**Kick-off: benchtop soldering robot**

Small electronics assemblers who buy from our catalogue still solder connectors and transformers by hand. They need a four-axis benchtop soldering robot that feeds its own wire and that one operator can load and teach from a pendant. We plan for 300 a year.

**Motion and load**
- Strokes of 400 x 400 mm level and 100 mm vertical; the iron turns through 360 degrees.
- 600 mm/s level, 400 mm/s vertical, 600 degrees/s turning.
- Work with its fixture weighs up to 8 kg. Customers' fixtures take M4 screws on a 40 mm grid. The head must also carry a 3 kg tool.
- Repeats within ±0.05 mm.

**Soldering**
- Our plug-in iron: 24 V, 150 W, 13 mm shank, tip up to 500 °C.
- Lean adjustable from 5 to 20 degrees with the tip staying put; no more than 12 N on a pad.
- Wire of 0.6 to 1.2 mm at 40 mm/s, from reels up to 75 mm across and 65 mm wide.
- The tip is cleaned without the operator. Benches have air at 4 to 6 bar in 6 mm tube.

**Site**
- 850 mm wide, 850 mm deep with plugs in and 900 mm high, wherever the axes stand. No more than 75 kg, the limit of our delivery lift.
- 230 V, 550 W.
- One shift a day, among flux fumes and solder splashes.
- Electrical equipment to IEC 60204-1, emergency stop to ISO 13850. Nothing may drop when power goes.

**Money and means**
- Works cost of 4,500 dollars; tooling below 25,000 dollars in all.
- We have a general machine shop, a sheet-metal shop with welding, and an assembly hall. Outside firms cast, mould, forge, extrude, print, plate, paint, wind springs and assemble electronics for us, and distributors stock the usual motion and control parts.

# The design

**What has to move, and how hard**

The heavy cases are a full table at 600 mm/s, a head with a 3 kg tool at 600 mm/s, and that tool hanging on the vertical axis when power fails. I allow 1.4 kg for table and saddle, so Y moves 9.4 kg. I estimate the head at 8.3 kg without a reel, so X moves 11.3 kg with the tool.

The first choice is what moves. A bridge that travels over a fixed table has to carry its columns, beam and head: about 12 kg more than the head alone, and it needs driving at both feet. A single arm from one side leaves the table open, but a beam clamped at both ends is 64 times as stiff at its middle as the same beam at the free end of a cantilever (192 against 3 in the deflection formula). I take a fixed bridge at the rear. The head runs along it (X), the table runs fore and aft (Y), and one shaft under the head lowers (Z) and turns (R) the iron.

Depth then sets the table. A 400 mm table with a 400 mm stroke needs 800 mm before any stop or plug. A table 190 wide and 150 deep needs 550 mm and stays above the base throughout. It has twenty M4 holes on the 40 mm grid. The price is that the strokes aren't centred on it: from the table's centre the tip reaches 242 mm left, 158 right, 120 forward and 280 back.

**One belt drive, three times**

At 600 mm/s a screw of 10 mm lead turns at 3,600 rpm, where a stepper has little torque left. A 20-tooth pulley on a 3 mm pitch belt moves 60 mm a turn and needs 600 rpm. The works cost also favours steppers without encoders, and one size of motor with the same pulley, belt clamp, tensioner and switch for X, Y and Z; only Z's motor has a longer shaft, for its brake.

The motor holds 1.2 N m; over the pulley's 9.55 mm pitch radius that is about 125 N. I count on 60 N at speed. Y gets 60 / 9.4 = 6.4 m/s² and reaches full speed in 28 mm. X gets 5.3 m/s² and needs 34 mm.

X and Y run on two 15 mm profile rails each, 57 mm apart, with two ball blocks a rail, which suits daily shifts better than plain bushes. If the head's 111 N acts at the tool shaft, 120 mm in front of the rails' seat, the moment is 13 N m. That puts 233 N on each rail, or about 117 N on each block.

Z has one rail and a spring that takes most of the slide's weight. Slide and tool weigh 51 N. At the top of the stroke the spring gives only 12 N (0.2 N/mm x 59 mm), so the motor carries 39 N and has 21 N left for 5.2 kg: 4 m/s², and full speed after 20 mm. A spring-applied brake of 1.3 N m holds 136 N at the belt, against 51 N even if the spring breaks.

R has a smaller stepper, 0.42 N m, through a 3:1 belt. The shaft runs in two 6001 bearings 76 mm apart, preloaded by a wave spring. At rest, a 3 kg tool 50 mm off the axis loads each sideways with 1.47 N m / 76 mm = 19 N.

**Keeping the tip in place**

The iron's block hangs from an arc plate whose rib and slot are struck about the tip, so the lean changes from 1 to 25 degrees about the tip. The block slides 4 mm on two ground pins against two springs. At full travel the springs give 7.4 N, and the iron's weight adds about 2 N.

For cleaning, a sponge would need wetting by the operator. An air jet uses what the bench has: it crosses the tip and ends in a lift-out tray.

A 12 mm knurled roller on a stepper feeds the wire. At 480 degrees/s it gives 50 mm/s. The gap to the pinch bearing is 0.4 mm, below the thinnest wire, and a sprung thumb lever opens it. The reel post has 76 mm of free length.

**A frame without castings**

A cast base would damp well, but its patterns and the machining of a large casting sit badly with the tooling limit at 300 a year. Mouldings for the covers fall for the same reason. I use an 8 mm steel floor plate that carries everything, and aluminium extrusions for side rails, Y bed, Y cover, columns and beam: five dies for the frame, with the left and right rails sharing one, and the columns another. The tip cleaner's body and hood are cut from extrusions too. A 12 mm plate would add about 10 kg and take the machine past 75 kg.

Extruding gives the bed its legs, feet and deck ledges for nothing, but isn't flat enough for rails. So the rail seats on bed and beam are milled, together with their holes and the tensioner's groove. The bed and side rails sit on 6 mm dowels 460 mm apart, the rear one in a round hole and the front one in a slot 8 mm long. Aluminium on steel moves 11.5e-6 x 460 = 0.005 mm a kelvin, so two round holes would fight.

Saddle, X carriage, Z slide and bearing housing are milled 6061. The base's panels, the head cover and the controller case are laser-cut, folded and powder-coated steel; the head cover and controller case are deeper than our brake can fold as a U, so one side of each is welded on. Fixed covers shield both long drives from splashes, and the carriages reach round them.

**Power and cables**

The base holds a 24 V, 350 W supply, five drivers and the motion board. The iron has its own 200 W supply and temperature controller in a case beside the left column, with its own cord and an over-temperature relay. The case stands 43 mm off the column: at the far left the turning arc plate reaches 99 mm from the shaft, and would strike a case close to the column unless the lean were near the middle of its range. The stop button opens a relay that cuts the drivers, the air valve and the brake's coil, so the brake grips.

The head's motor and sensor cables climb inside the left column, pass a connector on a cover in the beam's underside and reach the head through a chain, where the heater's cable joins them from outside. Its 45 mm radius is seven times the thickest cable.

**Assembly and service**

Electrics go on the floor plate first, then the bed with its drive, side rails, panels, decks, saddle and table. The columns follow, then the beam with its drive, the head, feeder and iron, and last the controller and cleaner. The Y motor drops out through a hatch below, once the cover above its screws is off and the belt unhooked. The X motor comes out only with the right column off, which dowels put back in place. One set screw frees the iron.

**Check against the brief**

- Strokes and turn: met as axis travel, 400 x 400 x 100 mm and 360 degrees, but not all of that space can be used. All 100 mm of Z lie above the table top; columns 22 mm shorter would leave 78 mm there, and let the last 22 mm drive the tip into the table. In the leftmost 50 mm or so of X the tip is over the cleaner and, except while it is cleaned, has to stay above its walls, 47 mm higher than the table top. At table height the wire needle, turned left, needs 38 mm more at 15 degrees of lean. Are 350 mm of X clear of the cleaner, or some 310 with the needle that way, enough for the buyer?
- Speeds, 8 kg and 3 kg: to be tested. The sums above reach the level and vertical speeds, but leave out friction and, on X, the reel, and I have none for turning. With the tool, a runaway head brings 0.5 x 11.3 x 0.6² = 2.0 J to its end buffer, and the motor's push adds up to 125 N x 8 mm = 1.0 J. A full table brings 1.7 J and the same push. Buffers for 2 J would be overloaded by both, so X and Y have buffers for 4 J in 8 mm, which push with 1,000 N when full (2 x 4 J / 8 mm) and with about 870 N at 3.0 J. On Y, 2.7 J make 820 N, 29 mm above the bed. That pulls each of the post's two M4 screws, 4 mm from its edge, with 3.0 kN, against a preload of some 4 kN. On X, 870 N act 23 mm in front of the column and make 20 N m. The beam cover ties the two beam ends together, so each takes about half: up to 1.4 kN on each M3 screw, 3.5 mm from the edge, against a preload of some 2 kN.
- ±0.05 mm: to be tested. With 10 N of friction the rotor lags about 0.015 mm. A lost step goes unnoticed until the next homing.
- Fixture grid and iron: met, with M4 threads every 40 mm, a 13 mm bore and a 24 V, 200 W supply for the iron's 150 W. 500 °C: to be tested.
- Lean: range met, 1 to 25 degrees; how still the tip stays, with 0.04 mm of play at the rib, to be tested. Pad force: missed as it stands. Within the 4 mm of give it is about 10 N at 20 degrees of lean (7.4 / cos 20° + 2), but a height taught lower than that lets Z's motor press harder. A switch must stop Z before the give runs out; its place on the fork, its lead round the turning shaft and the approach speed that it allows are to be worked out.
- Wire and reels: 50 mm/s and both reel sizes met (76 mm of post for 65, and 45 mm from its axis to the wire sensor for a radius of 37.5); grip on 0.6 and 1.2 mm wire to be tested.
- Cleaning at 4 bar: to be tested.
- Loading and teaching: the model has a pendant; whether one operator manages both with it is to be tested.
- Size: met without the guard. With the head fully right and the largest reel on, it is 788 mm wide and 831 high; with plugs in it is 757 deep, before the cords' bends. The guard must fit into the 62 mm left in width, 93 in depth and 69 in height.
- Mass: met without the guard, 66 kg by estimate, which leaves 9 kg for the guard and other changes. A box of 3 mm polycarbonate round table and head, 0.7 x 0.6 m and 0.7 m high, takes 8 kg of that before it has a frame (2.24 m² x 3.6 kg/m²), so the guard's mass is still to be worked out.
- 230 V: met, as both supplies take it. 550 W: to be measured. The supplies can deliver 552 W together, so a full draw on both would exceed it at the plugs. The loads ask for less: at their rated currents the motors take about 24 V x (3 x 2.8 A + 2 x 1.5 A) = 274 W, and the iron 150 W. If the plugs still show more than 550 W, the drivers of X and Y are set to lower current limits, at some cost in acceleration.
- Shift work, fumes and splashes: to be tested.
- Standards: missed as it stands. The stop acts through a single relay and leaves the iron hot, and nothing fences off the moving table. An interlocked guard must enclose table and head, with slow jogging on an enabling switch for teaching. The stop needs two monitored relays and must cut the heater too. The guard's frame and door, and one stop circuit for the base and the controller's case, are to be worked out, and the whole then assessed.
- Nothing drops: the brake holds by calculation, 136 N against 51 N. How far the slide sinks before it grips is to be tested.
- Works cost and tooling: not costed. Before release the parts, the guard and all seven extrusion dies must be priced against the 4,500 and 25,000 dollars. Shared belt drives, open-loop steppers, and extrusions and sheet in place of castings and mouldings serve them.

**Not yet in the model that follows**

- Holding up its release: guard, enabling switch, stop relays, the heater's cut-off by the stop, Z's switch.

design.py (build123d, millimetres) builds the pieces and their assembly, and ends with product, the parts list, where each made piece names the folder of its shop programs. Its other words: bodies: what moves as one, the first standing still; joins: how the copies of a body hold; joints: a tree, each at 0 in the pose drawn; stops: copies that meet at the end of a range; couples: gears, screws, belts and cables; springs: their two ends; cables: drawn only; order: each copy with the way it comes from, and how far; show: about six seconds of the product at work; beside: lies by the product; slings: cloth or cord fast to two bodies; carries: the load of its use; yearly: how many are made in a year; spec: the ratings, loads, sizes and flows of such a product; drives: what moves each axis; tools: tool points with their payload. Part 1 of 5:

FILE: design.py
"""Four-axis benchtop soldering robot, 400 x 400 x 100 mm stroke: table on Y; head on X, with Z and R."""

import math
from contextlib import contextmanager
from functools import cache

from build123d import *


# ---------------------------------------------------------------- sizes: threads
PITCH = {3: 0.5, 4: 0.7, 5: 0.8, 6: 1.0, 8: 1.25, 12: 1.0, 16: 1.0}  # M12 and M16 are fine threads
CLEAR = {3: 3.4, 4: 4.5, 5: 5.5, 6: 6.6}
CBORE = {3: (6.5, 3.2), 4: (8, 4.4)}  # diameter, depth
CLINCH = {3: (4.2, 6.3, 1.5), 4: (5.4, 7.9, 2)}  # self-clinching nuts: hole, body, height
LEAD_IN = 0.5
DOWEL_FIT, DOWEL_HOLE = 0.02, 5.5  # a dowel is so much tight in one piece and free in the other; depth of a blind hole for half of a 4 x 10

# ---------------------------------------------------------------- sizes: base
BASE_X, BASE_Z, DECK_Z = 272, 30, 138  # half width, underside, top
DECK_Y = (-268, 328)
REAR_Y, FRONT_Y, NOSE_Y = 350, -306, -338
SLOPE_Y, SLOPE, CHIN_Z = -290, 30, 90
PANEL_T, CHEEK_T, DECK_T = 2, 6, 1.5
PLATE_T, PLATE_Y = 8, (-301, 345)
PLATE_Z = BASE_Z + PANEL_T
FLOOR_Z = PLATE_Z + PLATE_T
DECK_X, DECK_HEM = (50, 246), 12
T_SLOT_X = 257
T_NECK, T_LIP, T_WIDE, T_DEEP = 5, 2, 9, 8
FOOT_D, FOOT_SPOTS = 40, [(x, y) for x in (-195, 195) for y in (-205, 285)]
RAIL_FLANGE, RAIL_WALL, RAIL_FACE = 6, 8, DECK_X[1] + 0.2
RAIL_BOLT_X, BED_BOLT_X, BOLT_Y = 233, 66, (-240, -60, 120, 300)
FRAME_DOWEL_Y = (-200, 260)
DOWEL_SLOT = (6.04, 8)  # for the front dowel, in the feet of the side rails and the Y bed: width, length
HATCH, HATCH_SCREWS, HATCH_RIM = (66, 74), (76, 60), 10  # under the Y motor
PANEL_BOLT_X, PANEL_BOLT_Y = (-240, -100, 100, 240), (-291, 336)
DECK_SCREW_X, DECK_SCREW_Y = 54, (-240, 30, 300)
BUTTON_X, BUTTON_DOWN = [-40 + 49 * k for k in range(6)], 27
BUTTON_D, STOP_D = 19, 22
ROCKER_X, ROCKER_Z, ROCKER_CUT = (89, 168), 52, (28, 22)
DSUB_AT, SPARE_PORT_X, DSUB_CUT, DSUB_PITCH = (-177, 52), 157, (17.4, 9), 25  # DE-9 shell
PORT_Z, INLET_X, ROUND_X = 63, 212, (109, 60)
INLET_CUT, INLET_PITCH = (27.5, (-21, 10)), 40  # IEC 60320 C14 with a fuse drawer below: width, and lower and upper edge
FAN_AT, FAN, FAN_PITCH, FAN_T = (-199, 66), 60, 50, 15
AXES = ("feed", "r", "z", "x", "y")  # the drivers, from front to rear
DRIVER_X, DRIVER_Y, DRIVER_PITCH = -148, [20 + 48 * k for k in range(5)], 112
BOARD_AT, BOARD, BOARD_HOLES, BOARD_T, STANDOFF = (-148, -140), (140, 100), (130, 90), 1.6, 10
BOARD_PLUGS = {"power": (62, 24), "relay": (62, 6), "valve": (62, -9), "spare": (62, -26), "buttons": (32, -43), "pendant": (-40, -43),
               "y home": (-62, -24), "x home": (-62, -8), "head": (-62, 14), **{name: (-44 + 22 * k, 43) for k, name in enumerate(AXES)}}
SUPPLY_AT, SUPPLY_HOLES = (150, 10), (50, 150)
RELAY_AT, FILTER_AT, UNIT_PITCH = (130, -160), (180, 235), 66
STRIP_AT, SWITCHED_AT, STRIP_H = (130, 165), (140, -120), 18  # fused strips before and after the relay
EARTH_AT, VENT_X, VENT_Y = (160, 300), [90 + 16 * k for k in range(6)], -235
BONDS = {"nose": ((212, -250), -90), "rear": ((150, 318), 0), "right": ((195, 140), 0), "left": ((-195, -222), 180)}  # each panel's earth screw, and its lug's heading
NOSE_STUD, REAR_STUD, DECK_STUD = (240, 58), (185, 105), (222, 280)

# ---------------------------------------------------------------- sizes: the belt drive of X, Y and Z
# In a drive's own frame x runs toward the motor, and z = 0 is the rails' seat.
BED_T, CARRIAGE_T, SEAT_STOCK = 8, 8, 0.5
RAIL_W, RAIL_H, RAIL_PITCH, RAIL_SINK, RAIL_Y = 15, 12.5, 60, 5.3, 28.5  # EGR15U profile rail
BLOCK_W, BLOCK_L, BLOCK_H, BLOCK_HOLES, BLOCK_X = 34, 40, 24, 26, 33  # EGH15SA block
LONG_RAIL, SHORT_RAIL = (-255, 255), (-90, 130)  # ends, from one of the holes
RAIL_PIN_Y, RAIL_PIN_IN, RAIL_PIN_SUNK = RAIL_Y - RAIL_W / 2 - 2, 15, 6.5  # the master rail is pushed against two dowels
BIG_MOTOR = dict(side=57, length=56, pilot=38.1, square=47.14, thread=4, shaft=8, reach=32)  # NEMA 23
Z_MOTOR = {**BIG_MOTOR, "reach": 60}  # its shaft goes on into the brake
SMALL_MOTOR = dict(side=42, length=40, pilot=22, square=31, thread=3, shaft=5, reach=24)  # NEMA 17
BELT_PITCH, PULLEY_TEETH, PULLEY_D, BELT_T, BELT_Z = 3, 20, 18.3, 1.2, (5, 20)  # HTD 3M x 15
CLAMP_L, CLAMP_FACE, CLAMP_Z, CLAMP_SINK, CLAMP_SCREWS = 24, 0.5, 6.5, 2, [(-8, 4), (8, 4)]
TOOTH_D, TOOTH_DEEP, BELT_SQUEEZE, JAW_T, JAW_SCREWS = 1.7, 1.2, 0.15, 3, [(-3, 22.5), (3, 22.5)]
FLAG_T, FLAG_Z, FLAG_REACH = 1, (8, 15), 30
TENSIONER_X, TENSIONER_W, TENSIONER_T, TENSIONER_SCREWS, PULL_X = (-9, 44), 17, 5, (18, 28), 39
GROOVE_X, GROOVE_W, GROOVE_DEEP, GROOVE_R = (-35, 50), TENSIONER_W + 0.2, 2, 5  # guides the tensioner, and is open at the bed's end
SWITCH_PAST, SWITCH_Y, SWITCH_HOLES, SWITCH_T, LEAD_D = 26, 0, (7.5, 13.5), 4, 5.5
BUFFER_D, BUFFER_H, BUFFER_Y, BUFFER_GAP = 10, 12, 41.5, 1  # on Z; the jacket stands proud of the screw's head by more than it gives
END_BUFFER, END_GAP, BUFFER_SPACER, BUFFER_STUD = (12, 16), 2, 45, 8  # on X and Y; a spacer carries one of them over the motor's pulley
BRAKE_D, BRAKE_H, BRAKE_CIRCLE, BRAKE_HUB = 56, 15, 49, (16, 21)  # on Z
BRAKE_SPACER, BRAKE_STUD, BRAKE_PLATE_T, SPACER_SEAT_D = 30, 10, 4, 9
STROKE, Z_RANGE = 400, (-34, 66)  # Z ends at the table's top: the taught program keeps the tip off work and cleaner

# ---------------------------------------------------------------- sizes: Y axis
Y_SEAT, BED_X, LEG_T = 117, 58, 6
LEG_WAY_Y, LEG_WAY_Z, LEG_WAY_D = (-100, 200), 75, 22  # cable ways through the bed's legs
COVER_Z, COVER_T, COVER_SKIRT, END_T = 165, 2.5, 14, 2
COVER_PORT, END_SCREW = (54, 160), (44, 145)
POST_T, POST_X, POST_BOLT_X, POST_BUFFER_Z = 8, 49, 38, 29
TABLE, TABLE_Y, TABLE_Z, TABLE_GRID, TABLE_BOLTS = (190, 150, 8), 68, 173, 40, (129, 60)
SADDLE, SADDLE_WALL = (95, 138), 9
Y_MIDDLE = 52.5  # of the table's stroke, which ends as far to the rear as the bed allows

# ---------------------------------------------------------------- sizes: bridge
COLUMN_W, COLUMN_D, COLUMN_Y, COLUMN_WALL = 29, 90, 281, 8
COLUMN_SLOT_Y, COLUMN_BOLT_Y, COLUMN_BOLT_Z, COLUMN_INNER = 30, 17, (60, 112), 5
COLUMN_DOWEL_Z = (52, 120)
WAY_D, WAY_Z, WAY_BEND_D = 20, 86, 25  # cable way from base to column, wider where the cables turn up
BRIDGE_X = BASE_X + COLUMN_W
BEAM_X = BRIDGE_X - COLUMN_WALL
BEAM_Z, BEAM_H, BEAM_WALL, BEAM_GROOVE = 545, 98, 4.5, 19
BEAM_FACE, BEAM_LIP, X_SEAT = 200, 226.5, 252
BEAM_REAR = COLUMN_Y + COLUMN_D / 2
BEAM_TOP = BEAM_Z + BEAM_H / 2
BEAM_PORT_Y, BEAM_PORT_Z, BEAM_INSIDE, MOTOR_GATE = 15, 37.5, RAIL_Y + BLOCK_W / 2 + 1.5, 25
HAND_X, HAND_Y, HAND_HOLE, HAND_R, HAND_SCREWS, HAND_T = 230, 295, (60, 44), 8, (70, 28), 1.5  # a hand hole under each end
CONNECTOR, CONNECTOR_PITCH = (44, 20, 20), 32  # on the left hand hole's cover
BEAM_WAY_X, BEAM_WAY_D = (-284, -265), 16  # bushed cable ways in the floor and the roof
STRIP_T, STRIP_FLAT, STRIP_EDGE, STRIP_SCREW = 2, 30, 40.5, (294, 16)
STRIP_BACK = 18  # leaves a slot of 10 to the beam's lips, which keeps fingers off the belt
END_X, END_BOLT = 274, (296.5, 23)
CAP_T, CAP_SCREWS = 2, [(284, 0), (297, -35), (297, 35)]
CARRIAGE, RIB, RIB_BOLT, RIB_DOWEL_X = (94, 100), 8.5, (42, 45.75), 21
X_MIDDLE, X_BUFFER_Z, ANVIL = -19, 39, (14, 16, 13)
CARRIAGE_RELIEF = 3  # at its plate's left end, which clears the beam's end while the buffer gives
CHAIN_PITCH, CHAIN_H, CHAIN_W, CHAIN_WALL, CHAIN_Y, CHAIN_BEND_X = 20, 18, 34, 1.5, 292, 155
CHAIN_LINKS, CHAIN_END, CHAIN_LIFT, CHAIN_SCREW_Y = (20, 7, 7), 12, 0.5, 12.5  # links below, in the bend, above
CHAIN_R = CHAIN_PITCH / 2 / math.sin(math.pi / 2 / CHAIN_LINKS[1])
CHAIN_TOP_Z = BEAM_TOP + CHAIN_LIFT + 2 * CHAIN_R  # underside of the upper run
CHAIN_FIXED_X = CHAIN_BEND_X - CHAIN_LINKS[0] * CHAIN_PITCH - CHAIN_END / 2
CHAIN_MOVING_X = CHAIN_BEND_X - CHAIN_LINKS[2] * CHAIN_PITCH - CHAIN_END / 2

# ---------------------------------------------------------------- sizes: head (x from its middle)
HEAD_X, HEAD_W, HEAD_Y, HEAD_Z, HEAD_R, SKIN_T = -16, 120, (72, 196), (484, 810), 8, 1.2
HOOD_Y, HOOD_Z = 262, 718
SHORT_LEG = 30  # the brake can't fold a U deeper than it is wide, so one side of each cover is welded on and dressed flush
HEAD_INSIDE = HEAD_W / 2 - SKIN_T
Z_SEAT = HEAD_Y[1] - BED_T
HEAD_PLATE_Z, HEAD_SCREW_Z, HEAD_FLOOR_T, HEAD_FLOOR_SCREWS = (486, 802), (522, 782), 2, (-20, 40)
HEAD_WAY, HEAD_WAY_D = (-42, 740), 17
JUNCTION_X, JUNCTION_Z, JUNCTION_T = -42, (767, 793), 14
CLIP_Z, HOOD_CLIP, SPARE_HOLES = 652, (250, 724), [(54, 645), (-31, 656)]
CHAIN_ARM, CHAIN_ARM_SCREWS, CHAIN_ARM_T = (-18, 34), [(-4, 640), (16, 640)], 3
SHAFT_X, SHAFT_Y, SHAFT_D, SHAFT_END = -23, 132, 15, 376
SLIDE_Z, SLIDE_X, SLIDE_ENDS = 584, (-57, 47), (-57, 66)
SLIDE_DOWELS = [(x, RAIL_Y + BLOCK_W / 2 + 2) for x in (-24, 24)]  # they lie against the guide blocks, and enter the R housing
SLIDE_FACE = Z_SEAT - BLOCK_H - CARRIAGE_T
HOUSING_W, HOUSING_FRONT, HOUSING_Z, HOUSING_LIP = 50, 18, (527, 617), 4
HOUSING_BOLTS = [(x, z) for x in (-19.5, 19.5) for z in (534, 600)]
R_BEARING, R_FIT, R_THREAD = (12, 28, 8), 11.99, 10  # 6001
WAVE_D, WAVE_H, WAVE_T = (22.2, 27.6), 2, 0.3  # the preload spring and its room
R_PLATE_T, R_PLATE_SCREWS, R_CENTRES, R_TAKE_UP = 4, (24, 26), 53.5, 3
R_TEETH, R_PULLEY_D, R_BELT_T, R_COLLAR, R_PULLEY_H = (60, 20), (37.7, 12.2), 0.8, 5, 17  # 2GT x 6 x 190
R_PULLEY_Z = HOUSING_Z[1] + R_COLLAR
R_FLAG_Z = R_PULLEY_Z + R_PULLEY_H
R_SWITCH_X, R_FLAG_R, R_HOME = SHAFT_X - 17, 21.5, 147  # the switch's beam lies so many degrees from x
SPRING_X, SPRING_Z, PEG_D, PEG_L, PEG_RIM, PEG_FOOT = 40, (537, 787), 7, 19.5, 10, 5.5
Z_SPRING = dict(wire=1.2, outer=12, active_coils=80, free_length=118, fitted_length=SPRING_Z[1] - SPRING_Z[0] - PEG_D, ends="hooks")

# ---------------------------------------------------------------- sizes: iron holder (from the tip; z along the iron, but for the crank)
TIP_Z, IRON_TILT, IRON_D, IRON_L = 215, 15, 13, 96
RECEPTACLE_L, LEAD_ROOM, CONTACT, CONTACT_R = 10, (11, 4), (1.5, 5), 3.5
CRANK_X, CRANK_Z, CRANK_W, CRANK_LEG, CRANK_ARM, CRANK_SLIT, PINCH_X = (-17, 41), (125, 200), 24, 7, 12, 1.5, -12
ARC_R, ARC_HALF, ARC_SPAN, ARC_SCREW, ARC_T, ARC_LEG_T = 142, 18, (-32, 6), 3, 14, 8
ARC_RIB, ARC_RIB_H, ARC_PLAY, ARC_END = (129, 134), 2, 0.04, 4  # a curved rib in a groove of the crank
FORK_DOWELS = [(-7.5, 95), (7.5, 115)]
FORK_X, FORK_Z, FORK_W, FORK_LUG, FORK_SCREWS = (22, 34), (78, 123), 24, 6, (98, 112)
PIN_D, PIN_X, PIN_Y, GIVE, BUSHING_D = 3.99, 28, 7, 4, 8  # ground shafts 4 g6 in LM4L ball bushings
HOLDER_X, HOLDER_W, HOLDER_TOP, TONGUE_H, SOCKET_LEAN, SOCKET_Z = (-12, 18.5), 26, 126, 23, 28, 119.5
HOLDER_Z = FORK_Z[0] + FORK_LUG
IRON_GRUB_Z, ARM_T, ARM_SCREWS = 90, 3, [(-9, 91), (-9, 102)]
NEEDLE_ANGLE, NEEDLE_AT, NEEDLE_D, NEEDLE_CLAMP = 50, 52, 5, 12
GIVE_SPRING = dict(wire=0.5, outer=6, active_coils=7, free_length=13, fitted_length=FORK_Z[1] - FORK_LUG - HOLDER_Z - TONGUE_H, ends="closed")

# ---------------------------------------------------------------- sizes: wire feeder (from its plate's upper left corner, z out of the plate)
FEEDER_AT, FEEDER_TILT = (68, 252, 768), 37
FEED_PLATE, FEED_BRACKET_T, FEED_BRACKET_Y, FEED_BRACKET_X = (80, 200, 5), 3, (-158, -50), 68
FEED_BOLTS, FEED_HANG_Z, FEED_WAY, SENSOR_WAY = [(20, -116), (50, -116), (50, -78)], (625, 654), (22, -81), (72.5, -77)
BUSH_D = 8.5
FEED_CORNERS = [(x, y) for x in (6, 74) for y in (-195, -5)]
FEED_X, FEED_Y, FEED_H, FEED_WALL, FEED_LID_T = (6.5, 63), (-184, -62), 51, 5, 1.5
FEED_ROOM, FEED_STEP = ((-128, -69), (4.5, 47.5)), 30
FEED_LID_Y, FEED_LID_SCREWS = (-130, -62), [(x, y) for x in (11, 55) for y in (-120, -82)]
FEED_SIDE_SCREWS = [(-65.5, 26), (-140, 12), (-172, 18)]
FEED_NOSE_Y, OIL_X, OIL_D = FEED_Y[0] + 20, FEED_X[1] - 13, 3.5
ROLLER_AT, ROLLER_D, ROLLER_L, WIRE_GAP = (-105, 26), 12, 14, 0.4
PIVOT, PIVOT_D, LEVER_SLOT, LEVER_W, LEVER_OPEN, END_PLAY = (-142, 43), 6, (14, 26), 10, 6, 0.2
PINCH_T, PINCH_BOSS, PINCH_BEARING, GAP_SCREW_Y = 6, 1, (5, 16, 5), -127  # 625
PINCH_X0, PINCH_TOP = FEED_X[1] + END_PLAY, PIVOT[1] + 6.5
PINCH_Z = ROLLER_AT[1] + ROLLER_D / 2 + WIRE_GAP + PINCH_BEARING[1] / 2
WIRE_X, WIRE_Z = PINCH_X0 + PINCH_T + PINCH_BOSS + PINCH_BEARING[2] / 2, ROLLER_AT[1] + (ROLLER_D + WIRE_GAP) / 2
GUIDE_Y, GUIDE_Z, GUIDE_T, GUIDE_SCREWS = (-146, -120), (18, 36.5), 17, [(-141, 23), (-133, 23)]
SENSOR_Y, SENSOR_SCREWS = (-86, -68), [(-81, 24), (-74, 24)]
LEVER_SEAT_Y, LEVER_SEAT_Z, LEVER_UNDER = -157, 19, 37
LEVER_SPRING = dict(wire=1, outer=6, active_coils=9, free_length=22.5, fitted_length=LEVER_UNDER - LEVER_SEAT_Z, ends="closed")
REEL_AT, REEL_D, REEL_L, REEL_FOOT, REEL_SCREW_X = (58, -15), 10, 86, (20, 10), 6
REEL_THREAD = (8, 9, 2)  # size, length, relief

# ---------------------------------------------------------------- sizes: temperature controller (from the middle of its lower rear edge)
CASE_AT, CASE, CASE_R = (-393, BEAM_REAR, 215), (97, 141, 265), 6
CASE_SCREW_Y, CASE_SCREW_Z, CASE_FLANGE = -11, (40, 225), 18
PID_Z, PID_CUT, CASE_ROCKER = 200, (45, 92), (-25, 23)  # DIN 43700 48 x 96
CASE_SOCKETS = [(-29, 244, 16), (-28, 28, 20)]
INNER_X, SSR_Z, HEATER_SUPPLY_Z, COVER_EARTH = 4, (207, 252), (19, 164), (-75, 40)
CASE_EARTHS = {"mains": ((-20, -60), 90), "tip": ((26, -24), -90), "supply": ((38, -24), -90), "cover": ((38, -100), 90)}  # each stud, and its lug's heading
FUSE_AT, FUSE, FUSE_PITCH, FUSE_CAP = (-38, -64), (14, 32, 34), 24, (10, 3)
CUT_OUT_AT, CUT_OUT, CUT_OUT_PITCH = (16, -100), (28, 24, 30), 20
CASE_VENT, CASE_VENT_Y, CASE_VENT_Z = 1.5, (-130, -80), [z + 4 * k for z in (48, 190) for k in range(16)]  # no terminal lies behind them
TIE_AT = (-24, -70)
HANGER_T, HANGER_Z, HANGER_END, HANGER_SCREW_X, HANGER_SCREW_Z = 3, (76, 153), -43, (-32, 24), (86, 144)

# ---------------------------------------------------------------- sizes: tip cleaner (from the middle of its underside)
CLEANER_PLATE_T, CLEANER_PLATE_X, CLEANER_PLATE_L, CLEANER_SLOT_Y = 6, (-51, 59), 150, 24
CLEANER_AT, CLEANER, CLEANER_WALL, CLEANER_END_T = (-220, 175, DECK_Z + CLEANER_PLATE_T), (52, 120, 84), 5, 6
CLEANER_FRONT_H, CLEANER_HOOD_L, CLEANER_BOLT_Y, CLEANER_SCREW_Z = 60, 34, 35, (34, 54)
CLEANER_INSIDE = CLEANER[0] / 2 - CLEANER_WALL
AIR_IN, AIR_OUT, CLEANER_SOCKET, VALVE_SCREWS = (-12, 17), (-9, 17), (10, 17), [(x, z) for x in (-9, 9) for z in (55, 71)]
VALVE, VALVE_Z = (26, 34), (40, 76)
TRAY_Y, TRAY_Z, TRAY_T, TRAY_SCREW = (-51, 18), 40, 1.5, (-30, 58)
TRAY_RIMS, TRAY_LIP = dict(front=60, right=66, left=72, rear=78), 14
TRAY_POSTS = [(x, y) for x in (-16, 16) for y in (-40, 8)]
NOZZLE_FOOT, NOZZLE_FOOT_Z, NOZZLE_SCREW_X = (-8, 21), 47, (-3, 6)
NOZZLE_ROD_X, NOZZLE_ROD_Z, NOZZLE_ROD_D, NOZZLE_BAR, NOZZLE_Z = 15, (36, 94), 5, 12, 76
NOZZLE_DIP, NOZZLE_L = 20, 20  # the jet meets the tray's rear wall 5 above its floor

PENDANT_AT, PENDANT_L, PENDANT_T = (-350, -280), 200, 30  # lies on the bench
WALL_PLUGS = [((240, 470), 180), ((90, 470), 0)]  # where each cord ends on the bench, and its heading
WORK_AT, WORK = (-25, 120), (66, 42, 1.6)

# ---------------------------------------------------------------- frames
X, Y, Z = Vector(1, 0, 0), Vector(0, 1, 0), Vector(0, 0, 1)
HEAD = Pos(HEAD_X, 0, 0)
SHAFT = Pos(HEAD_X + SHAFT_X, SHAFT_Y, 0)
TIP = SHAFT * Pos(0, 0, TIP_Z)
IRON = TIP * Rot(-IRON_TILT, 0, 0)
NEEDLE = IRON * Rot(NEEDLE_ANGLE, 0, 0)
IRON_SOCKET = Pos(0, 0, SOCKET_Z) * Rot(0, -SOCKET_LEAN, 0)
FEEDER_ON_HEAD = Pos(FEEDER_AT) * Rot(90 - FEEDER_TILT, 0, 0)
FEEDER = HEAD * FEEDER_ON_HEAD
DESK = Pos(0, SLOPE_Y, DECK_Z) * Rot(SLOPE, 0, 0) * Pos(0, -BUTTON_DOWN, 0)  # the row of buttons

# Each belt drive: its frame, and along it the motor, the idler, a hole of the rails, the carriage and its limits.
Y_DRIVE = dict(name="y", frame=Plane((0, 0, Y_SEAT), -Y, Z).location, motor=230, idler=-302.5, rail=-Y_MIDDLE, rails=(-RAIL_Y, RAIL_Y), ends=LONG_RAIL,
               at=-TABLE_Y, limits=(-Y_MIDDLE - STROKE / 2, -Y_MIDDLE + STROKE / 2), on="frame", moves="table")
X_DRIVE = dict(name="x", frame=Plane((0, X_SEAT, BEAM_Z), X, -Y).location, motor=264, idler=-268.5, rail=X_MIDDLE, rails=(-RAIL_Y, RAIL_Y), ends=LONG_RAIL,
               at=HEAD_X, limits=(X_MIDDLE - STROKE / 2, X_MIDDLE + STROKE / 2), on="frame", moves="head",
               first={"after": {"z": 60}})  # the iron is lifted before it travels over the cleaner
Z_DRIVE = dict(name="z", frame=Plane((HEAD_X + SHAFT_X + RAIL_Y, Z_SEAT, 0), Z, -Y).location, motor=762, idler=500, rail=SLIDE_Z, rails=(RAIL_Y,), ends=SHORT_RAIL,
               at=SLIDE_Z, limits=(SLIDE_Z + Z_RANGE[0], SLIDE_Z + Z_RANGE[1]), on="head", moves="slide", braked=True)


# ---------------------------------------------------------------- features
ADD, CUT = Mode.ADD, Mode.SUBTRACT


def point(frame, at):
    return (frame * Pos(at)).position


def direction(frame, way):
    return point(frame, way) - frame.position


def seat(at, way):
    """A place whose z axis points along way."""
    return Plane(origin=at, z_dir=way).location


def grid(w, h, x=0, y=0):
    return [(x + i * w / 2, y + j * h / 2) for i in (-1, 1) for j in (-1, 1)]


def polar(r, angle):
    return r * math.sin(math.radians(angle)), r * math.cos(math.radians(angle))


def outline(corners):
    """A face within corners (x, y) or (x, y, radius)."""
    spots, edges, ends = [Vector(c[0], c[1]) for c in corners], [], []
    for k, (corner, here) in enumerate(zip(corners, spots)):
        back, on = (spots[k - 1] - here).normalized(), (spots[(k + 1) % len(spots)] - here).normalized()
        radius, half = (corner[2] if len(corner) > 2 else 0), math.radians(back.get_angle(on)) / 2
        ends.append((here + back * radius / math.tan(half), here + on * radius / math.tan(half)))
        if radius:
            edges.append(Edge.make_three_point_arc(ends[-1][0], here + (back + on).normalized() * radius * (1 / math.sin(half) - 1), ends[-1][1]))
    edges += [Edge.make_line(a[1], b[0]) for a, b in zip(ends, ends[1:] + ends[:1]) if (a[1] - b[0]).length > 1e-6]
    return Face(Wire.combine(edges)[0])


def rectangle(xs, ys, radius=0):
    return [(xs[0], ys[0], radius), (xs[1], ys[0], radius), (xs[1], ys[1], radius), (xs[0], ys[1], radius)]


def mirrored(half):
    """The corners of a symmetric outline, from those right of x = 0."""
    return [*half, *[(-c[0], *c[1:]) for c in reversed(half)]]


def folded(line, t):
    """The corners of a sheet's section: the sheet lies left of line, whose bends have an inside radius of t or their third number."""
    spots, near, far = [Vector(c[0], c[1]) for c in line], [], []
    ways = [(b - a).normalized() for a, b in zip(spots, spots[1:])]
    for corner, here, a, b in zip(line, spots, ways[:1] + ways, ways + ways[-1:]):
        across, turn = here + Z.cross(a + b) * t / (1 + a.dot(b)), a.cross(b).Z
        inside = corner[2] if len(corner) > 2 else t
        radii = (0, 0) if abs(turn) < 1e-6 else (inside + t, inside) if turn > 0 else (inside, inside + t)
        near.append((here.X, here.Y, radii[0]))
        far.append((across.X, across.Y, radii[1]))
    return near + far[::-1]


def prism(corners, axis, span, mode=ADD):
    """Extrudes an outline over span along "x" (corners are y, z), "y" (x, z) or "z" (x, y)."""
    plane, way = {"x": (Plane.YZ, X), "y": (Plane.XZ, Y), "z": (Plane.XY, Z)}[axis]
    extrude(Pos(way * span[0]) * plane.location * outline(corners), amount=abs(span[1] - span[0]), dir=way * (span[1] - span[0]), mode=mode)


def block(xs, ys, zs, mode=ADD):
    with Locations((min(xs), min(ys), min(zs))):
        Box(*(abs(b - a) for a, b in (xs, ys, zs)), align=Align.MIN, mode=mode)


def about(size, middle=0):
    return middle - size / 2, middle + size / 2


def turned(profile, mode=ADD):
    """Revolves corners (radius, z) about z."""
    revolve(Plane.XZ.location * outline(profile), Axis.Z, mode=mode)


def hexagon(flats):
    return [polar(flats / math.sqrt(3), 60 * k) for k in range(6)]


def bosses(spots, way, d, height):
    with Locations([seat(at, way) for at in spots]):
        Cylinder(d / 2, height, align=(Align.CENTER, Align.CENTER, Align.MIN))


def holes(spots, way, d, depth):
    """Holes from spots on a face that looks along way. At a screw's own diameter they are tapped."""
    with Locations([seat(at, way) for at in spots]):
        Cylinder(d / 2, depth, align=(Align.CENTER, Align.CENTER, Align.MAX), mode=CUT)


def tapped(spots, way, m, screw):
    """Blind threads for a screw that goes in so far, with the tap's and the drill's run-out."""
    run_out = round(1.5 * PITCH[m] + 0.15, 1)
    holes(spots, way, m, screw + run_out)
    holes(spots, way, m - PITCH[m], screw + 2 * run_out)


def counterbored(spots, way, m, depth):
    holes(spots, way, CLEAR[m], depth)
    holes(spots, way, *CBORE[m])


def coned(spots, way, d, mouth):
    with Locations([seat(at, way) for at in spots]):
        Cone(d / 2, mouth / 2, (mouth - d) / 2, align=(Align.CENTER, Align.CENTER, Align.MAX), mode=CUT)


def countersunk(spots, way, m, depth):
    holes(spots, way, CLEAR[m], depth)
    coned(spots, way, CLEAR[m], 2.24 * m)  # ISO 10642


def bore(at, way, d, depth):
    holes([at], way, d, depth)
    coned([at], way, d, d + 2 * LEAD_IN)


def dowelled(spots, way, d, depth, pressed=False):
    """Reamed holes for dowels."""
    holes(spots, way, d - DOWEL_FIT if pressed else d + DOWEL_FIT, depth)


def foot_dowelled(x, z):
    """In a foot that stands on z: the rear dowel's reamed hole sets its place, and the front dowel's slot only its heading."""
    (front, rear), (width, length) = FRAME_DOWEL_Y, DOWEL_SLOT
    dowelled([(x, rear, z)], -Z, 6, RAIL_FLANGE)
    prism(rectangle(about(width, x), about(length, front), width / 2), "z", (z, z + RAIL_FLANGE), CUT)


def t_slot(middle, top):
    """The corners of a T-slot in a face at top, from right to left."""
    half = [(T_NECK / 2, 0), (T_NECK / 2, -T_LIP), (T_WIDE / 2, -T_LIP), (T_WIDE / 2, -T_DEEP)]
    return [(middle + x, top + z) for x, z in mirrored(half)]


def rail_holes(ends):
    return [RAIL_PITCH * k for k in range(-4, 5) if ends[0] < RAIL_PITCH * k < ends[1]]


def bed_spots(drive):
    """Where a drive's parts are screwed to its bed, in the drive's frame."""
    reach = BLOCK_X + BLOCK_L / 2 + BUFFER_GAP + BUFFER_D / 2
    switch = drive["limits"][1] + SWITCH_PAST
    return dict(rails=[(drive["rail"] + x, y) for y in drive["rails"] for x in rail_holes(drive["ends"])],
                motor=grid(BIG_MOTOR["square"], BIG_MOTOR["square"], drive["motor"]),
                tensioner=[(drive["idler"] + x, 0) for x in TENSIONER_SCREWS],
                switch=[(switch + x, SWITCH_Y) for x in SWITCH_HOLES], lead=[(switch, SWITCH_Y)],
                pins=[(drive["rail"] + x, RAIL_PIN_Y) for x in (drive["ends"][0] + RAIL_PIN_IN, drive["ends"][1] - RAIL_PIN_IN)],
                buffers=[(drive["limits"][0] - reach, BUFFER_Y), (drive["limits"][1] + reach, BUFFER_Y)])


def bed_holes(drive, origin):
    """Cuts a drive's holes into its bed, which stands at origin."""
    frame = origin.inverse() * drive["frame"]
    spots, up = {k: [point(frame, at) for at in v] for k, v in bed_spots(drive).items()}, direction(frame, Z)
    holes(spots["rails"] + spots["tensioner"], up, 4, BED_T)
    holes(spots["switch"], up, 3, BED_T)
    dowelled(spots["pins"], up, 4, BED_T, pressed=True)
    holes(spots["lead"], up, LEAD_D, BED_T)
    counterbored(spots["motor"], up, 4, BED_T)
    holes([point(frame, (drive["motor"], 0))], up, BIG_MOTOR["pilot"] + 0.1, BED_T)
    extrude(frame * Pos(drive["idler"], 0) * outline(rectangle(GROOVE_X, about(GROOVE_W), GROOVE_R)), amount=GROOVE_DEEP, dir=-up, mode=CUT)
    if drive.get("braked"):
        holes(spots["buffers"], up, 4, BED_T)
        holes(spots["motor"], up, SPACER_SEAT_D, CBORE[4][1])


def block_spots(drive):
    return [(x, y + side * BLOCK_HOLES / 2) for x in (-BLOCK_X, BLOCK_X) for y in drive["rails"] for side in (-1, 1)]


def carriage_holes(drive, above=0):
    """In a carriage whose underside is z = 0: the blocks' screws, and the belt clamp's groove and screws."""
    counterbored([(*at, CARRIAGE_T) for at in block_spots(drive)], Z, 4, CARRIAGE_T)
    if above:
        holes([(*at, CARRIAGE_T + above) for at in block_spots(drive)], Z, CBORE[4][0], above)
    counterbored([(*at, CARRIAGE_T) for at in CLAMP_SCREWS], Z, 3, CARRIAGE_T)
    block(about(CLAMP_L + 0.1), about(200), (0, CLAMP_SINK), CUT)


# ---------------------------------------------------------------- base
def unit_spots(at, pitch=UNIT_PITCH):
    return [(at[0] + side * pitch / 2, at[1]) for side in (-1, 1)]


DRIVER_SPOTS = [at for y in DRIVER_Y for at in unit_spots((DRIVER_X, y), DRIVER_PITCH)]
UNIT_SPOTS = [at for unit in (RELAY_AT, FILTER_AT, STRIP_AT, SWITCHED_AT) for at in unit_spots(unit)]
PANEL_BOLTS = [[(x, y) for x in PANEL_BOLT_X] for y in PANEL_BOLT_Y]
FRAME_DOWELS = [(x, y) for x in (-RAIL_BOLT_X, BED_BOLT_X, RAIL_BOLT_X) for y in FRAME_DOWEL_Y]
HATCH_Y = 3 - Y_DRIVE["motor"]  # the motor's socket looks to the rear


def make_frame_plate():
    edge = BASE_X - CHEEK_T - 0.5
    with BuildPart() as plate:
        prism(rectangle((-edge, edge), PLATE_Y, 3), "z", (0, PLATE_T))
        prism(rectangle(about(FAN + 4, FAN_AT[0]), (DECK_Y[1] - 6, REAR_Y + 10), 4), "z", (0, PLATE_T), CUT)
        for x in VENT_X:
            prism(rectangle(about(8, x), about(60, VENT_Y), 4), "z", (0, PLATE_T), CUT)
        prism(rectangle(about(HATCH[0]), about(HATCH[1], HATCH_Y), 4), "z", (0, PLATE_T), CUT)
        holes(grid(*HATCH_SCREWS, 0, HATCH_Y), -Z, 4, PLATE_T)
        dowelled(FRAME_DOWELS, -Z, 6, PLATE_T, pressed=True)
        holes(FOOT_SPOTS, -Z, 8, PLATE_T)
        holes([(side * x, y) for side in (-1, 1) for x in (RAIL_BOLT_X, BED_BOLT_X) for y in BOLT_Y], -Z, 6, PLATE_T)
        holes([*PANEL_BOLTS[0], *PANEL_BOLTS[1], *DRIVER_SPOTS, *UNIT_SPOTS, EARTH_AT, *[at for at, _ in BONDS.values()]], -Z, 4, PLATE_T)
        holes(grid(*BOARD_HOLES, *BOARD_AT), -Z, 3, PLATE_T)
        holes(grid(*SUPPLY_HOLES, *SUPPLY_AT), -Z, CLEAR[4], PLATE_T)
    return plate.part


def make_motor_hatch():  # the Y motor drops out through it
    with BuildPart() as hatch:
        prism(rectangle(about(HATCH[0] + 2 * HATCH_RIM), about(HATCH[1] + HATCH_RIM), 3), "z", (0, PANEL_T))
        holes(grid(*HATCH_SCREWS), -Z, CLEAR[4], PANEL_T)
    return hatch.part


def side_rail_section(side):
    """Outline and hollow: a T-slot on top, a groove for the deck's hem, a foot flange, a skirt over the frame plate's edge."""
    wall, hem, foot = RAIL_FACE, DECK_Z - DECK_HEM, FLOOR_Z + RAIL_FLANGE
    outer = [(BASE_X - CHEEK_T, BASE_Z), (BASE_X, BASE_Z), (BASE_X, DECK_Z, 1), *t_slot(T_SLOT_X, DECK_Z), (wall, DECK_Z), (wall, hem),
             (wall - 2, hem), (wall - 2, hem + 6), (wall - 5, hem + 6), (wall - 5, hem - 4, 1), (wall, hem - 4, 1), (wall, foot, 1),
             (RAIL_BOLT_X - 7, foot, 1), (RAIL_BOLT_X - 7, FLOOR_Z), (BASE_X - CHEEK_T, FLOOR_Z)]
    hollow = rectangle((wall + 4, BASE_X - RAIL_WALL), (foot, hem), 2)
    return [[(side * (c[0] - BASE_X), c[1] - BASE_Z, *c[2:]) for c in ring] for ring in (outer, hollow)]


def side_rail(side):
    outer, hollow = side_rail_section(side)
    with BuildPart() as rail:
        prism(outer, "y", DECK_Y)
        prism(hollow, "y", DECK_Y, CUT)
        holes([(side * (RAIL_BOLT_X - BASE_X), y, FLOOR_Z + RAIL_FLANGE - BASE_Z) for y in BOLT_Y], Z, CLEAR[6], RAIL_FLANGE)
        holes([(0, COLUMN_Y + y, z - BASE_Z) for y in (-COLUMN_BOLT_Y, COLUMN_BOLT_Y) for z in COLUMN_BOLT_Z], X * side, 6, RAIL_WALL)
        foot_dowelled(side * (RAIL_BOLT_X - BASE_X), FLOOR_Z - BASE_Z)
        dowelled([(0, COLUMN_Y, z - BASE_Z) for z in COLUMN_DOWEL_Z], X * side, 6, RAIL_WALL, pressed=True)
        if side < 0:
            holes([(0, COLUMN_Y, WAY_Z - BASE_Z)], -X, WAY_D, BASE_X - DECK_X[1])
    return rail.part


def make_left_rail():
    return side_rail(-1)


def make_right_rail():
    return side_rail(1)


def nose_line():
    fall = math.tan(math.radians(SLOPE))
    return [(DECK_Y[0], DECK_Z), (SLOPE_Y, DECK_Z), (NOSE_Y, DECK_Z - (SLOPE_Y - NOSE_Y) * fall, 6), (NOSE_Y, CHIN_Z, 4),
            (FRONT_Y, CHIN_Z - (FRONT_Y - NOSE_Y) * fall), (FRONT_Y, BASE_Z), (PANEL_BOLT_Y[0] + 11, BASE_Z)]


def dsub_cut(x, z, face, way):
    prism(rectangle(about(DSUB_CUT[0], x), about(DSUB_CUT[1], z), 1.5), "y", about(2 * PANEL_T, face), CUT)
    holes([(x + dx, face, z) for dx in about(DSUB_PITCH)], way, CLEAR[3], PANEL_T)


def make_nose():
    with BuildPart() as nose:
        prism(folded(nose_line(), PANEL_T), "x", about(2 * (BASE_X - CHEEK_T)))
        for k, x in enumerate(BUTTON_X):
            holes([point(DESK, (x, 0))], direction(DESK, Z), (STOP_D if k == 4 else BUTTON_D) + 0.3, PANEL_T)
        for x in ROCKER_X:
            prism(rectangle(about(ROCKER_CUT[0], x), about(ROCKER_CUT[1], ROCKER_Z)), "y", about(2 * PANEL_T, FRONT_Y), CUT)
        dsub_cut(*DSUB_AT, FRONT_Y, -Y)
        holes([(*at, BASE_Z) for at in PANEL_BOLTS[0]], -Z, CLEAR[4], PANEL_T)
    return nose.part


def make_cheek():
    with BuildPart() as cheek:
        prism([*folded(nose_line(), PANEL_T)[:6], (DECK_Y[0], BASE_Z)], "x", about(CHEEK_T))
    return cheek.part


def make_rear_panel():
    t, front = PANEL_T, DECK_Y[1]
    with BuildPart() as panel:
        prism(folded([(front, BASE_Z), (REAR_Y, BASE_Z), (REAR_Y, DECK_Z), (front, DECK_Z)], t), "x", about(2 * BASE_X - 4 * t))
        prism(folded([(BASE_X, front), (BASE_X, REAR_Y), (-BASE_X, REAR_Y), (-BASE_X, front)], t), "z", (BASE_Z + 2 * t, DECK_Z - 2 * t))
        for side in (-1, 1):  # the side flanges close the corners
            block((side * BASE_X, side * (BASE_X - t)), (front, REAR_Y - 3 * t), (BASE_Z, DECK_Z))
        block(about(2 * (BASE_X - t) - 0.8), (front, REAR_Y - 3 * t), (DECK_Z - t, DECK_Z))
        prism(rectangle(about(INLET_CUT[0], INLET_X), [PORT_Z + z for z in INLET_CUT[1]], 2), "y", about(2 * t, REAR_Y), CUT)
        holes([(INLET_X + x, REAR_Y, PORT_Z) for x in about(INLET_PITCH)], Y, CLINCH[3][0], t)
        dsub_cut(SPARE_PORT_X, PORT_Z, REAR_Y, Y)
        holes([(x, REAR_Y, PORT_Z) for x in ROUND_X], Y, 16.3, t)
        holes([(FAN_AT[0], REAR_Y, FAN_AT[1])], Y, FAN - 6, t)
        holes([(x, REAR_Y, z) for x, z in grid(FAN_PITCH, FAN_PITCH, *FAN_AT)], Y, CLEAR[4], t)
        holes([(*at, BASE_Z) for at in PANEL_BOLTS[1]], -Z, CLEAR[4], t)
    return panel.part


DECK_MID = sum(DECK_Y) / 2


def make_deck():
    with BuildPart() as deck:
        prism(folded([(DECK_X[1], -DECK_HEM), (DECK_X[1], 0), (DECK_X[0], 0)], DECK_T), "y", about(DECK_Y[1] - DECK_Y[0] - 0.6))
        holes([(DECK_SCREW_X, y - DECK_MID, 0) for y in DECK_SCREW_Y], Z, CLEAR[3], DECK_T)
    return deck.part


def make_motion_board():
    with BuildPart() as board:
        prism(rectangle(about(BOARD[0]), about(BOARD[1])), "z", (0, BOARD_T))
        holes(grid(*BOARD_HOLES), -Z, 3.2, BOARD_T)
    return board.part


# ---------------------------------------------------------------- pieces that the three belt drives share
def make_tensioner():
    """A force gauge in its tail's hole sets 70 N, 35 a strand: that keeps both taut at the rated 60 N, and is within the motor shaft's 75 N at 20 mm."""
    with BuildPart() as plate:
        prism(rectangle(TENSIONER_X, about(TENSIONER_W), 3), "z", (0, TENSIONER_T))
        prism(rectangle((TENSIONER_SCREWS[0] - 6, TENSIONER_SCREWS[1] + 6), about(5), 2.5), "z", (0, TENSIONER_T), CUT)
        holes([(0, 0)], -Z, 5, TENSIONER_T)
        holes([(PULL_X, 0)], -Z, 4.2, TENSIONER_T)
    return plate.part


CLAMP_TOP, CLAMP_STEP_Z, JAW_Y = BLOCK_H + CLAMP_SINK, BELT_Z[1] + 0.3, PULLEY_D / 2 + BELT_T - BELT_SQUEEZE
TEETH_X = [BELT_PITCH * (k + 0.5) - CLAMP_L / 2 for k in range(CLAMP_L // BELT_PITCH)]


def make_belt_clamp():  # eight of the belt's teeth are pressed into its grooves
    with BuildPart() as clamp:
        block(about(CLAMP_L), (CLAMP_FACE, JAW_Y), (CLAMP_Z, CLAMP_TOP))
        holes([(x, PULLEY_D / 2 - TOOTH_DEEP + TOOTH_D / 2, CLAMP_Z) for x in TEETH_X], -Z, TOOTH_D, CLAMP_STEP_Z - CLAMP_Z)
        block(about(CLAMP_L), (PULLEY_D / 2, JAW_Y), (CLAMP_Z, CLAMP_STEP_Z), CUT)
        tapped([(*at, CLAMP_TOP) for at in CLAMP_SCREWS], Z, 3, 7.2)
        holes([(x, CLAMP_FACE, z) for x, z in JAW_SCREWS], -Y, CLEAR[3], JAW_Y - CLAMP_FACE)
    return clamp.part


def make_belt_jaw():  # screwed down on the clamp's step, it squeezes the belt's back
    with BuildPart() as jaw:
        prism(rectangle(about(CLAMP_L - 0.4), (CLAMP_Z, CLAMP_TOP - 0.2), 0.5), "y", (JAW_Y, JAW_Y + JAW_T))
        holes([(x, JAW_Y, z) for x, z in JAW_SCREWS], -Y, 3, JAW_T)
    return jaw.part


def make_home_flag():  # lies under the heads of the jaw's screws
    (low, high), top = FLAG_Z, CLAMP_TOP - 0.2
    with BuildPart() as flag:
        prism([(-8, low, 1), (FLAG_REACH, low, 1), (FLAG_REACH, high, 1), (8, high, 1), (8, top, 1), (-8, top, 1)], "y", (CLAMP_FACE - FLAG_T, CLAMP_FACE))
        holes([(x, CLAMP_FACE, z) for x, z in JAW_SCREWS], Y, CLEAR[3], FLAG_T)
    return flag.part


BRAKE_Z = BRAKE_SPACER - CBORE[4][1] + BRAKE_PLATE_T
BRAKE_SCREWS = [polar(BRAKE_CIRCLE / 2, 30 + 120 * k) for k in range(3)]


def make_brake_plate():  # stands over the Z pulley
    with BuildPart() as plate:
        prism(rectangle(about(BIG_MOTOR["side"]), about(BIG_MOTOR["side"]), 3), "z", (-BRAKE_PLATE_T, 0))
        holes([(0, 0)], Z, BIG_MOTOR["shaft"] + 6, BRAKE_PLATE_T)
        holes(grid(BIG_MOTOR["square"], BIG_MOTOR["square"]), Z, CLEAR[4], BRAKE_PLATE_T)
        holes(BRAKE_SCREWS, Z, 3, BRAKE_PLATE_T)
    return plate.part


# ---------------------------------------------------------------- Y axis
BED_Y = (DECK_Y[0] + END_T, DECK_Y[1] - END_T)
POST_Y = (BED_Y[0] + POST_T / 2, BED_Y[1] - POST_T / 2)
SADDLE_H, SADDLE_DOWELS = TABLE_Z - Y_SEAT - BLOCK_H, [(0, y) for y in about(TABLE_BOLTS[0])]

def y_bed_section(stock=0):
    """A trough for the rails, on two legs with feet; stock stays on the rails' seat for the mill."""
    floor, rim = Y_SEAT - FLOOR_Z, DECK_Z - DECK_T - FLOOR_Z
    return mirrored([(BED_X - LEG_T, floor - BED_T, 2), (BED_X - LEG_T, 0), (BED_BOLT_X + 7, 0), (BED_BOLT_X + 7, RAIL_FLANGE, 1), (BED_X, RAIL_FLANGE, 2),
                     (BED_X, rim), (DECK_X[0], rim), (DECK_X[0], floor + stock)])


def make_y_bed():
    with BuildPart() as bed:
        prism(y_bed_section(), "y", BED_Y)
        bed_holes(Y_DRIVE, Pos(0, 0, FLOOR_Z))
        holes([(side * BED_BOLT_X, y, RAIL_FLANGE) for side in (-1, 1) for y in BOLT_Y], Z, CLEAR[6], RAIL_FLANGE)
        foot_dowelled(BED_BOLT_X, 0)
        holes([(side * POST_BOLT_X, y, Y_SEAT - FLOOR_Z) for side in (-1, 1) for y in POST_Y], Z, CLEAR[4], BED_T)
        tapped([(side * DECK_SCREW_X, y, DECK_Z - DECK_T - FLOOR_Z) for side in (-1, 1) for y in DECK_SCREW_Y], Z, 3, 6.5)
        for side in (-1, 1):
            holes([(side * BED_X, y, LEG_WAY_Z - FLOOR_Z) for y in LEG_WAY_Y], X * side, LEG_WAY_D, LEG_T)
    return bed.part


def make_cover_post():
    with BuildPart() as post:
        block(about(2 * POST_X), about(POST_T), (0, COVER_Z - COVER_T - Y_SEAT))
        tapped([(x, 0, 0) for x in about(2 * POST_BOLT_X)], -Z, 4, 8)
        holes([(x, POST_T / 2, END_SCREW[1] - Y_SEAT) for x in about(2 * END_SCREW[0])], Y, 4, POST_T)
        holes([(0, POST_T / 2, POST_BUFFER_Z)], Y, 4, POST_T)
    return post.part


def y_cover_section():
    return mirrored([(BED_X, 0, 1), (BED_X, -COVER_SKIRT), (BED_X - 2.5, -COVER_SKIRT), (BED_X - 2.5, -8.5), (POST_X + 1.5, -8.5, 1), (POST_X + 1.5, -COVER_T)])


def make_y_cover():
    with BuildPart() as cover:
        prism(y_cover_section(), "y", BED_Y)
        for y, way in zip(BED_Y, (-Y, Y)):
            tapped([(x, y, COVER_PORT[1] - COVER_Z) for x in about(2 * COVER_PORT[0])], way, 3, 6)
    return cover.part


def make_end_plate():
    with BuildPart() as plate:
        prism(rectangle(about(2 * BED_X), (0, COVER_Z - DECK_Z), 1), "y", (0, END_T))
        holes([(x, END_T, COVER_PORT[1] - DECK_Z) for x in about(2 * COVER_PORT[0])], Y, CLEAR[3], END_T)
        holes([(x, END_T, END_SCREW[1] - DECK_Z) for x in about(2 * END_SCREW[0])], Y, CLEAR[4], END_T)
    return plate.part


def make_saddle():
    """Passes under the Y cover's skirts and rises beside them to the table."""
    high = SADDLE_H
    with BuildPart() as saddle:
        block(about(SADDLE[0]), about(SADDLE[1]), (0, high))
        block(about(SADDLE[0]), about(SADDLE[1] - 2 * SADDLE_WALL), (CARRIAGE_T, high), CUT)
        carriage_holes(Y_DRIVE)
        tapped([(y, x, high) for x, y in grid(*TABLE_BOLTS)], Z, 4, 8.4)
        dowelled([(*at, high) for at in SADDLE_DOWELS], Z, 4, DOWEL_HOLE, pressed=True)
    return saddle.part


def make_table():
    with BuildPart() as table:
        prism(rectangle(about(TABLE[0]), about(TABLE[1]), 1), "z", (0, TABLE[2]))
        holes([(TABLE_GRID * (i - 2), TABLE_GRID * (j - 1.5)) for i in range(5) for j in range(4)], -Z, 4, TABLE[2])
        counterbored([(*at, TABLE[2]) for at in grid(*TABLE_BOLTS)], Z, 4, TABLE[2])
        dowelled([(y, x) for x, y in SADDLE_DOWELS], -Z, 4, DOWEL_HOLE)
    return table.part


# ---------------------------------------------------------------- bridge
def column_section():
    """Outline and hollow; x = 0 is the inner face, with two T-slots."""
    half, web = COLUMN_D / 2, COLUMN_W - COLUMN_WALL
    outer = [(0, -half, 3.5), (COLUMN_W, -half, 1), (COLUMN_W, half, 1), (0, half, 3.5),
             *[(-deep, y) for middle in (COLUMN_SLOT_Y, -COLUMN_SLOT_Y) for y, deep in t_slot(middle, 0)]]
    hollow = mirrored([(COLUMN_SLOT_Y - 7.5, COLUMN_INNER), (COLUMN_SLOT_Y - 7.5, T_DEEP + 4, 1), (half - 5, T_DEEP + 4, 1), (half - 5, web)])
    return outer, [(c[1], c[0], *c[2:]) for c in hollow]


def plain_column():
    """The beam sits in its notch, against the outer wall."""
    outer, hollow = column_section()
    top, middle = BEAM_TOP - BASE_Z, BEAM_Z - BASE_Z
    bolts = [(y, z - BASE_Z) for y in (-COLUMN_BOLT_Y, COLUMN_BOLT_Y) for z in COLUMN_BOLT_Z]
    with BuildPart() as column:
        prism(outer, "z", (0, top))
        prism(hollow, "z", (0, top), CUT)
        block((0, COLUMN_W - COLUMN_WALL), about(COLUMN_D), (top - BEAM_H, top), CUT)
        holes([(0, *at) for at in bolts], -X, CLEAR[6], COLUMN_INNER)
        holes([(COLUMN_W, *at) for at in bolts], X, 11, COLUMN_WALL)
        dowelled([(0, 0, z - BASE_Z) for z in COLUMN_DOWEL_Z], -X, 6, COLUMN_INNER)
        holes([(0, 0, WAY_Z + 4.5 - BASE_Z)], -X, WAY_BEND_D, COLUMN_INNER)
        countersunk([(COLUMN_W, *at) for at in grid(2 * BEAM_PORT_Y, 2 * BEAM_PORT_Z, 0, middle)], X, 6, COLUMN_WALL)
        tapped([(x - BASE_X, y, top) for x, y in CAP_SCREWS[1:]], Z, 3, 6)
    return column.part


def front_threads(side):
    """A column with the two threads in its front edge that take the beam's end."""
    with BuildPart() as column:
        add(plain_column())
        tapped([(END_BOLT[0] - BASE_X, -side * COLUMN_D / 2, BEAM_Z - BASE_Z + z) for z in about(2 * END_BOLT[1])], Y * -side, 3, 7)
    return column.part


def make_left_column():
    return front_threads(-1)


def make_right_column():
    return front_threads(1)


def beam_section(stock=0):
    """Outline and hollow in (y, z), y = 0 on the rails' seat; stock stays on that seat for the mill."""
    half, rear, roof, lip = BEAM_H / 2, BEAM_REAR - X_SEAT, BEAM_H / 2 - BEAM_WALL, BEAM_INSIDE
    grooves = [(BEAM_GROOVE * k + dz, rear - dy) for k in (2, 1, 0, -1, -2) for dz, dy in ((1, 0), (0, 1), (-1, 0))]
    side = [(lip, -stock), (lip, BEAM_LIP - X_SEAT), (half, BEAM_LIP - X_SEAT), (half, rear, 1)]
    outer = [*side, *grooves, *mirrored(side)[4:]]
    first, second = (COLUMN_Y - X_SEAT + y for y in about(2 * BEAM_PORT_Y))
    port = BEAM_PORT_Z - 6
    hollow = mirrored([(port, BED_T), (port, first + 6, 2), (roof, first + 6), (roof, second - 6), (port, second - 6, 2), (port, second + 6, 2), (roof, second + 6, 0.5), (roof, rear - 4, 2)])
    return [[(c[1], c[0], *c[2:]) for c in ring] for ring in (outer, hollow)]


def make_beam():
    outer, hollow = beam_section()
    middle, half = COLUMN_Y - X_SEAT, BEAM_H / 2
    with BuildPart() as beam:
        prism(outer, "x", about(2 * BEAM_X))
        prism(hollow, "x", about(2 * BEAM_X), CUT)
        bed_holes(X_DRIVE, Pos(0, X_SEAT, BEAM_Z))
        block((X_DRIVE["motor"], BEAM_X), (0, BED_T), about(MOTOR_GATE), CUT)  # the motor slides in from the end, with its pulley on, while the right column is off
        for side in (-1, 1):
            tapped([(side * BEAM_X, *at) for at in grid(2 * BEAM_PORT_Y, 2 * BEAM_PORT_Z, middle)], X * side, 6, 12)
            holes([(side * CAP_SCREWS[0][0], middle, half)], Z, 3, BEAM_WALL)
            prism(rectangle(about(HAND_HOLE[0], side * HAND_X), about(HAND_HOLE[1], HAND_Y - X_SEAT), HAND_R), "z", (-half, 0), CUT)
            holes([(*at, -half) for at in grid(*HAND_SCREWS, side * HAND_X, HAND_Y - X_SEAT)], -Z, 3, BEAM_WALL)
        holes([(BEAM_WAY_X[0], middle, -half)], -Z, BEAM_WAY_D, BEAM_WALL)
        holes([(BEAM_WAY_X[1], middle, half)], Z, BEAM_WAY_D, BEAM_WALL)
        holes([(CHAIN_FIXED_X, y - X_SEAT, half) for y in about(2 * CHAIN_SCREW_Y, CHAIN_Y)], Z, 3, BEAM_WALL)
    return beam.part


CONNECTOR_SCREWS = [(x, 0) for x in about(CONNECTOR_PITCH)]


def make_hand_cover():
    with BuildPart() as cover:
        prism(rectangle(about(HAND_SCREWS[0] + 8), about(HAND_HOLE[1] + 8), 3), "z", (-HAND_T, 0))
        holes(grid(*HAND_SCREWS) + CONNECTOR_SCREWS, Z, CLEAR[3], HAND_T)
    return cover.part


CARRIAGE_H = X_SEAT - BLOCK_H - HEAD_Y[1]
RIB_DOWELS = [(side * RIB_DOWEL_X, side * RIB_BOLT[1]) for side in (-1, 1)]
ANVIL_X = (END_BUFFER[1] + END_GAP - END_X - X_DRIVE["limits"][0], END_X - BUFFER_SPACER - END_BUFFER[1] - END_GAP - X_DRIVE["limits"][1])


def make_x_carriage():  # its ribs pass above and below the beam's cover
    with BuildPart() as carriage:
        block(about(CARRIAGE[0]), about(CARRIAGE[1]), (0, CARRIAGE_H))
        block(about(CARRIAGE[0]), about(CARRIAGE[1] - 2 * RIB), (CARRIAGE_T, CARRIAGE_H), CUT)
        block((-CARRIAGE[0] / 2, CARRIAGE_RELIEF - CARRIAGE[0] / 2), about(CARRIAGE[1]), (0, CARRIAGE_T), CUT)
        for side, face in zip((-1, 1), ANVIL_X):  # room for the beam's lips, and an anvil for each buffer
            block(about(CARRIAGE[0]), (side * (RAIL_Y + BLOCK_W / 2), side * CARRIAGE[1] / 2), (0, X_SEAT - BLOCK_H - BEAM_LIP + 1.5), CUT)
            block((face, face - side * ANVIL[0]), about(ANVIL[1]), (CARRIAGE_T, CARRIAGE_T + ANVIL[2]))
        carriage_holes(X_DRIVE, CARRIAGE_H - CARRIAGE_T)
        tapped([(*at, CARRIAGE_H) for at in grid(2 * RIB_BOLT[0], 2 * RIB_BOLT[1])], Z, 4, 8.4)
        dowelled([(*at, CARRIAGE_H) for at in RIB_DOWELS], Z, 4, DOWEL_HOLE, pressed=True)
    return carriage.part


END_BUFFER_AT = (END_X - BRIDGE_X, X_SEAT - X_BUFFER_Z - (COLUMN_Y - COLUMN_D / 2), 0)
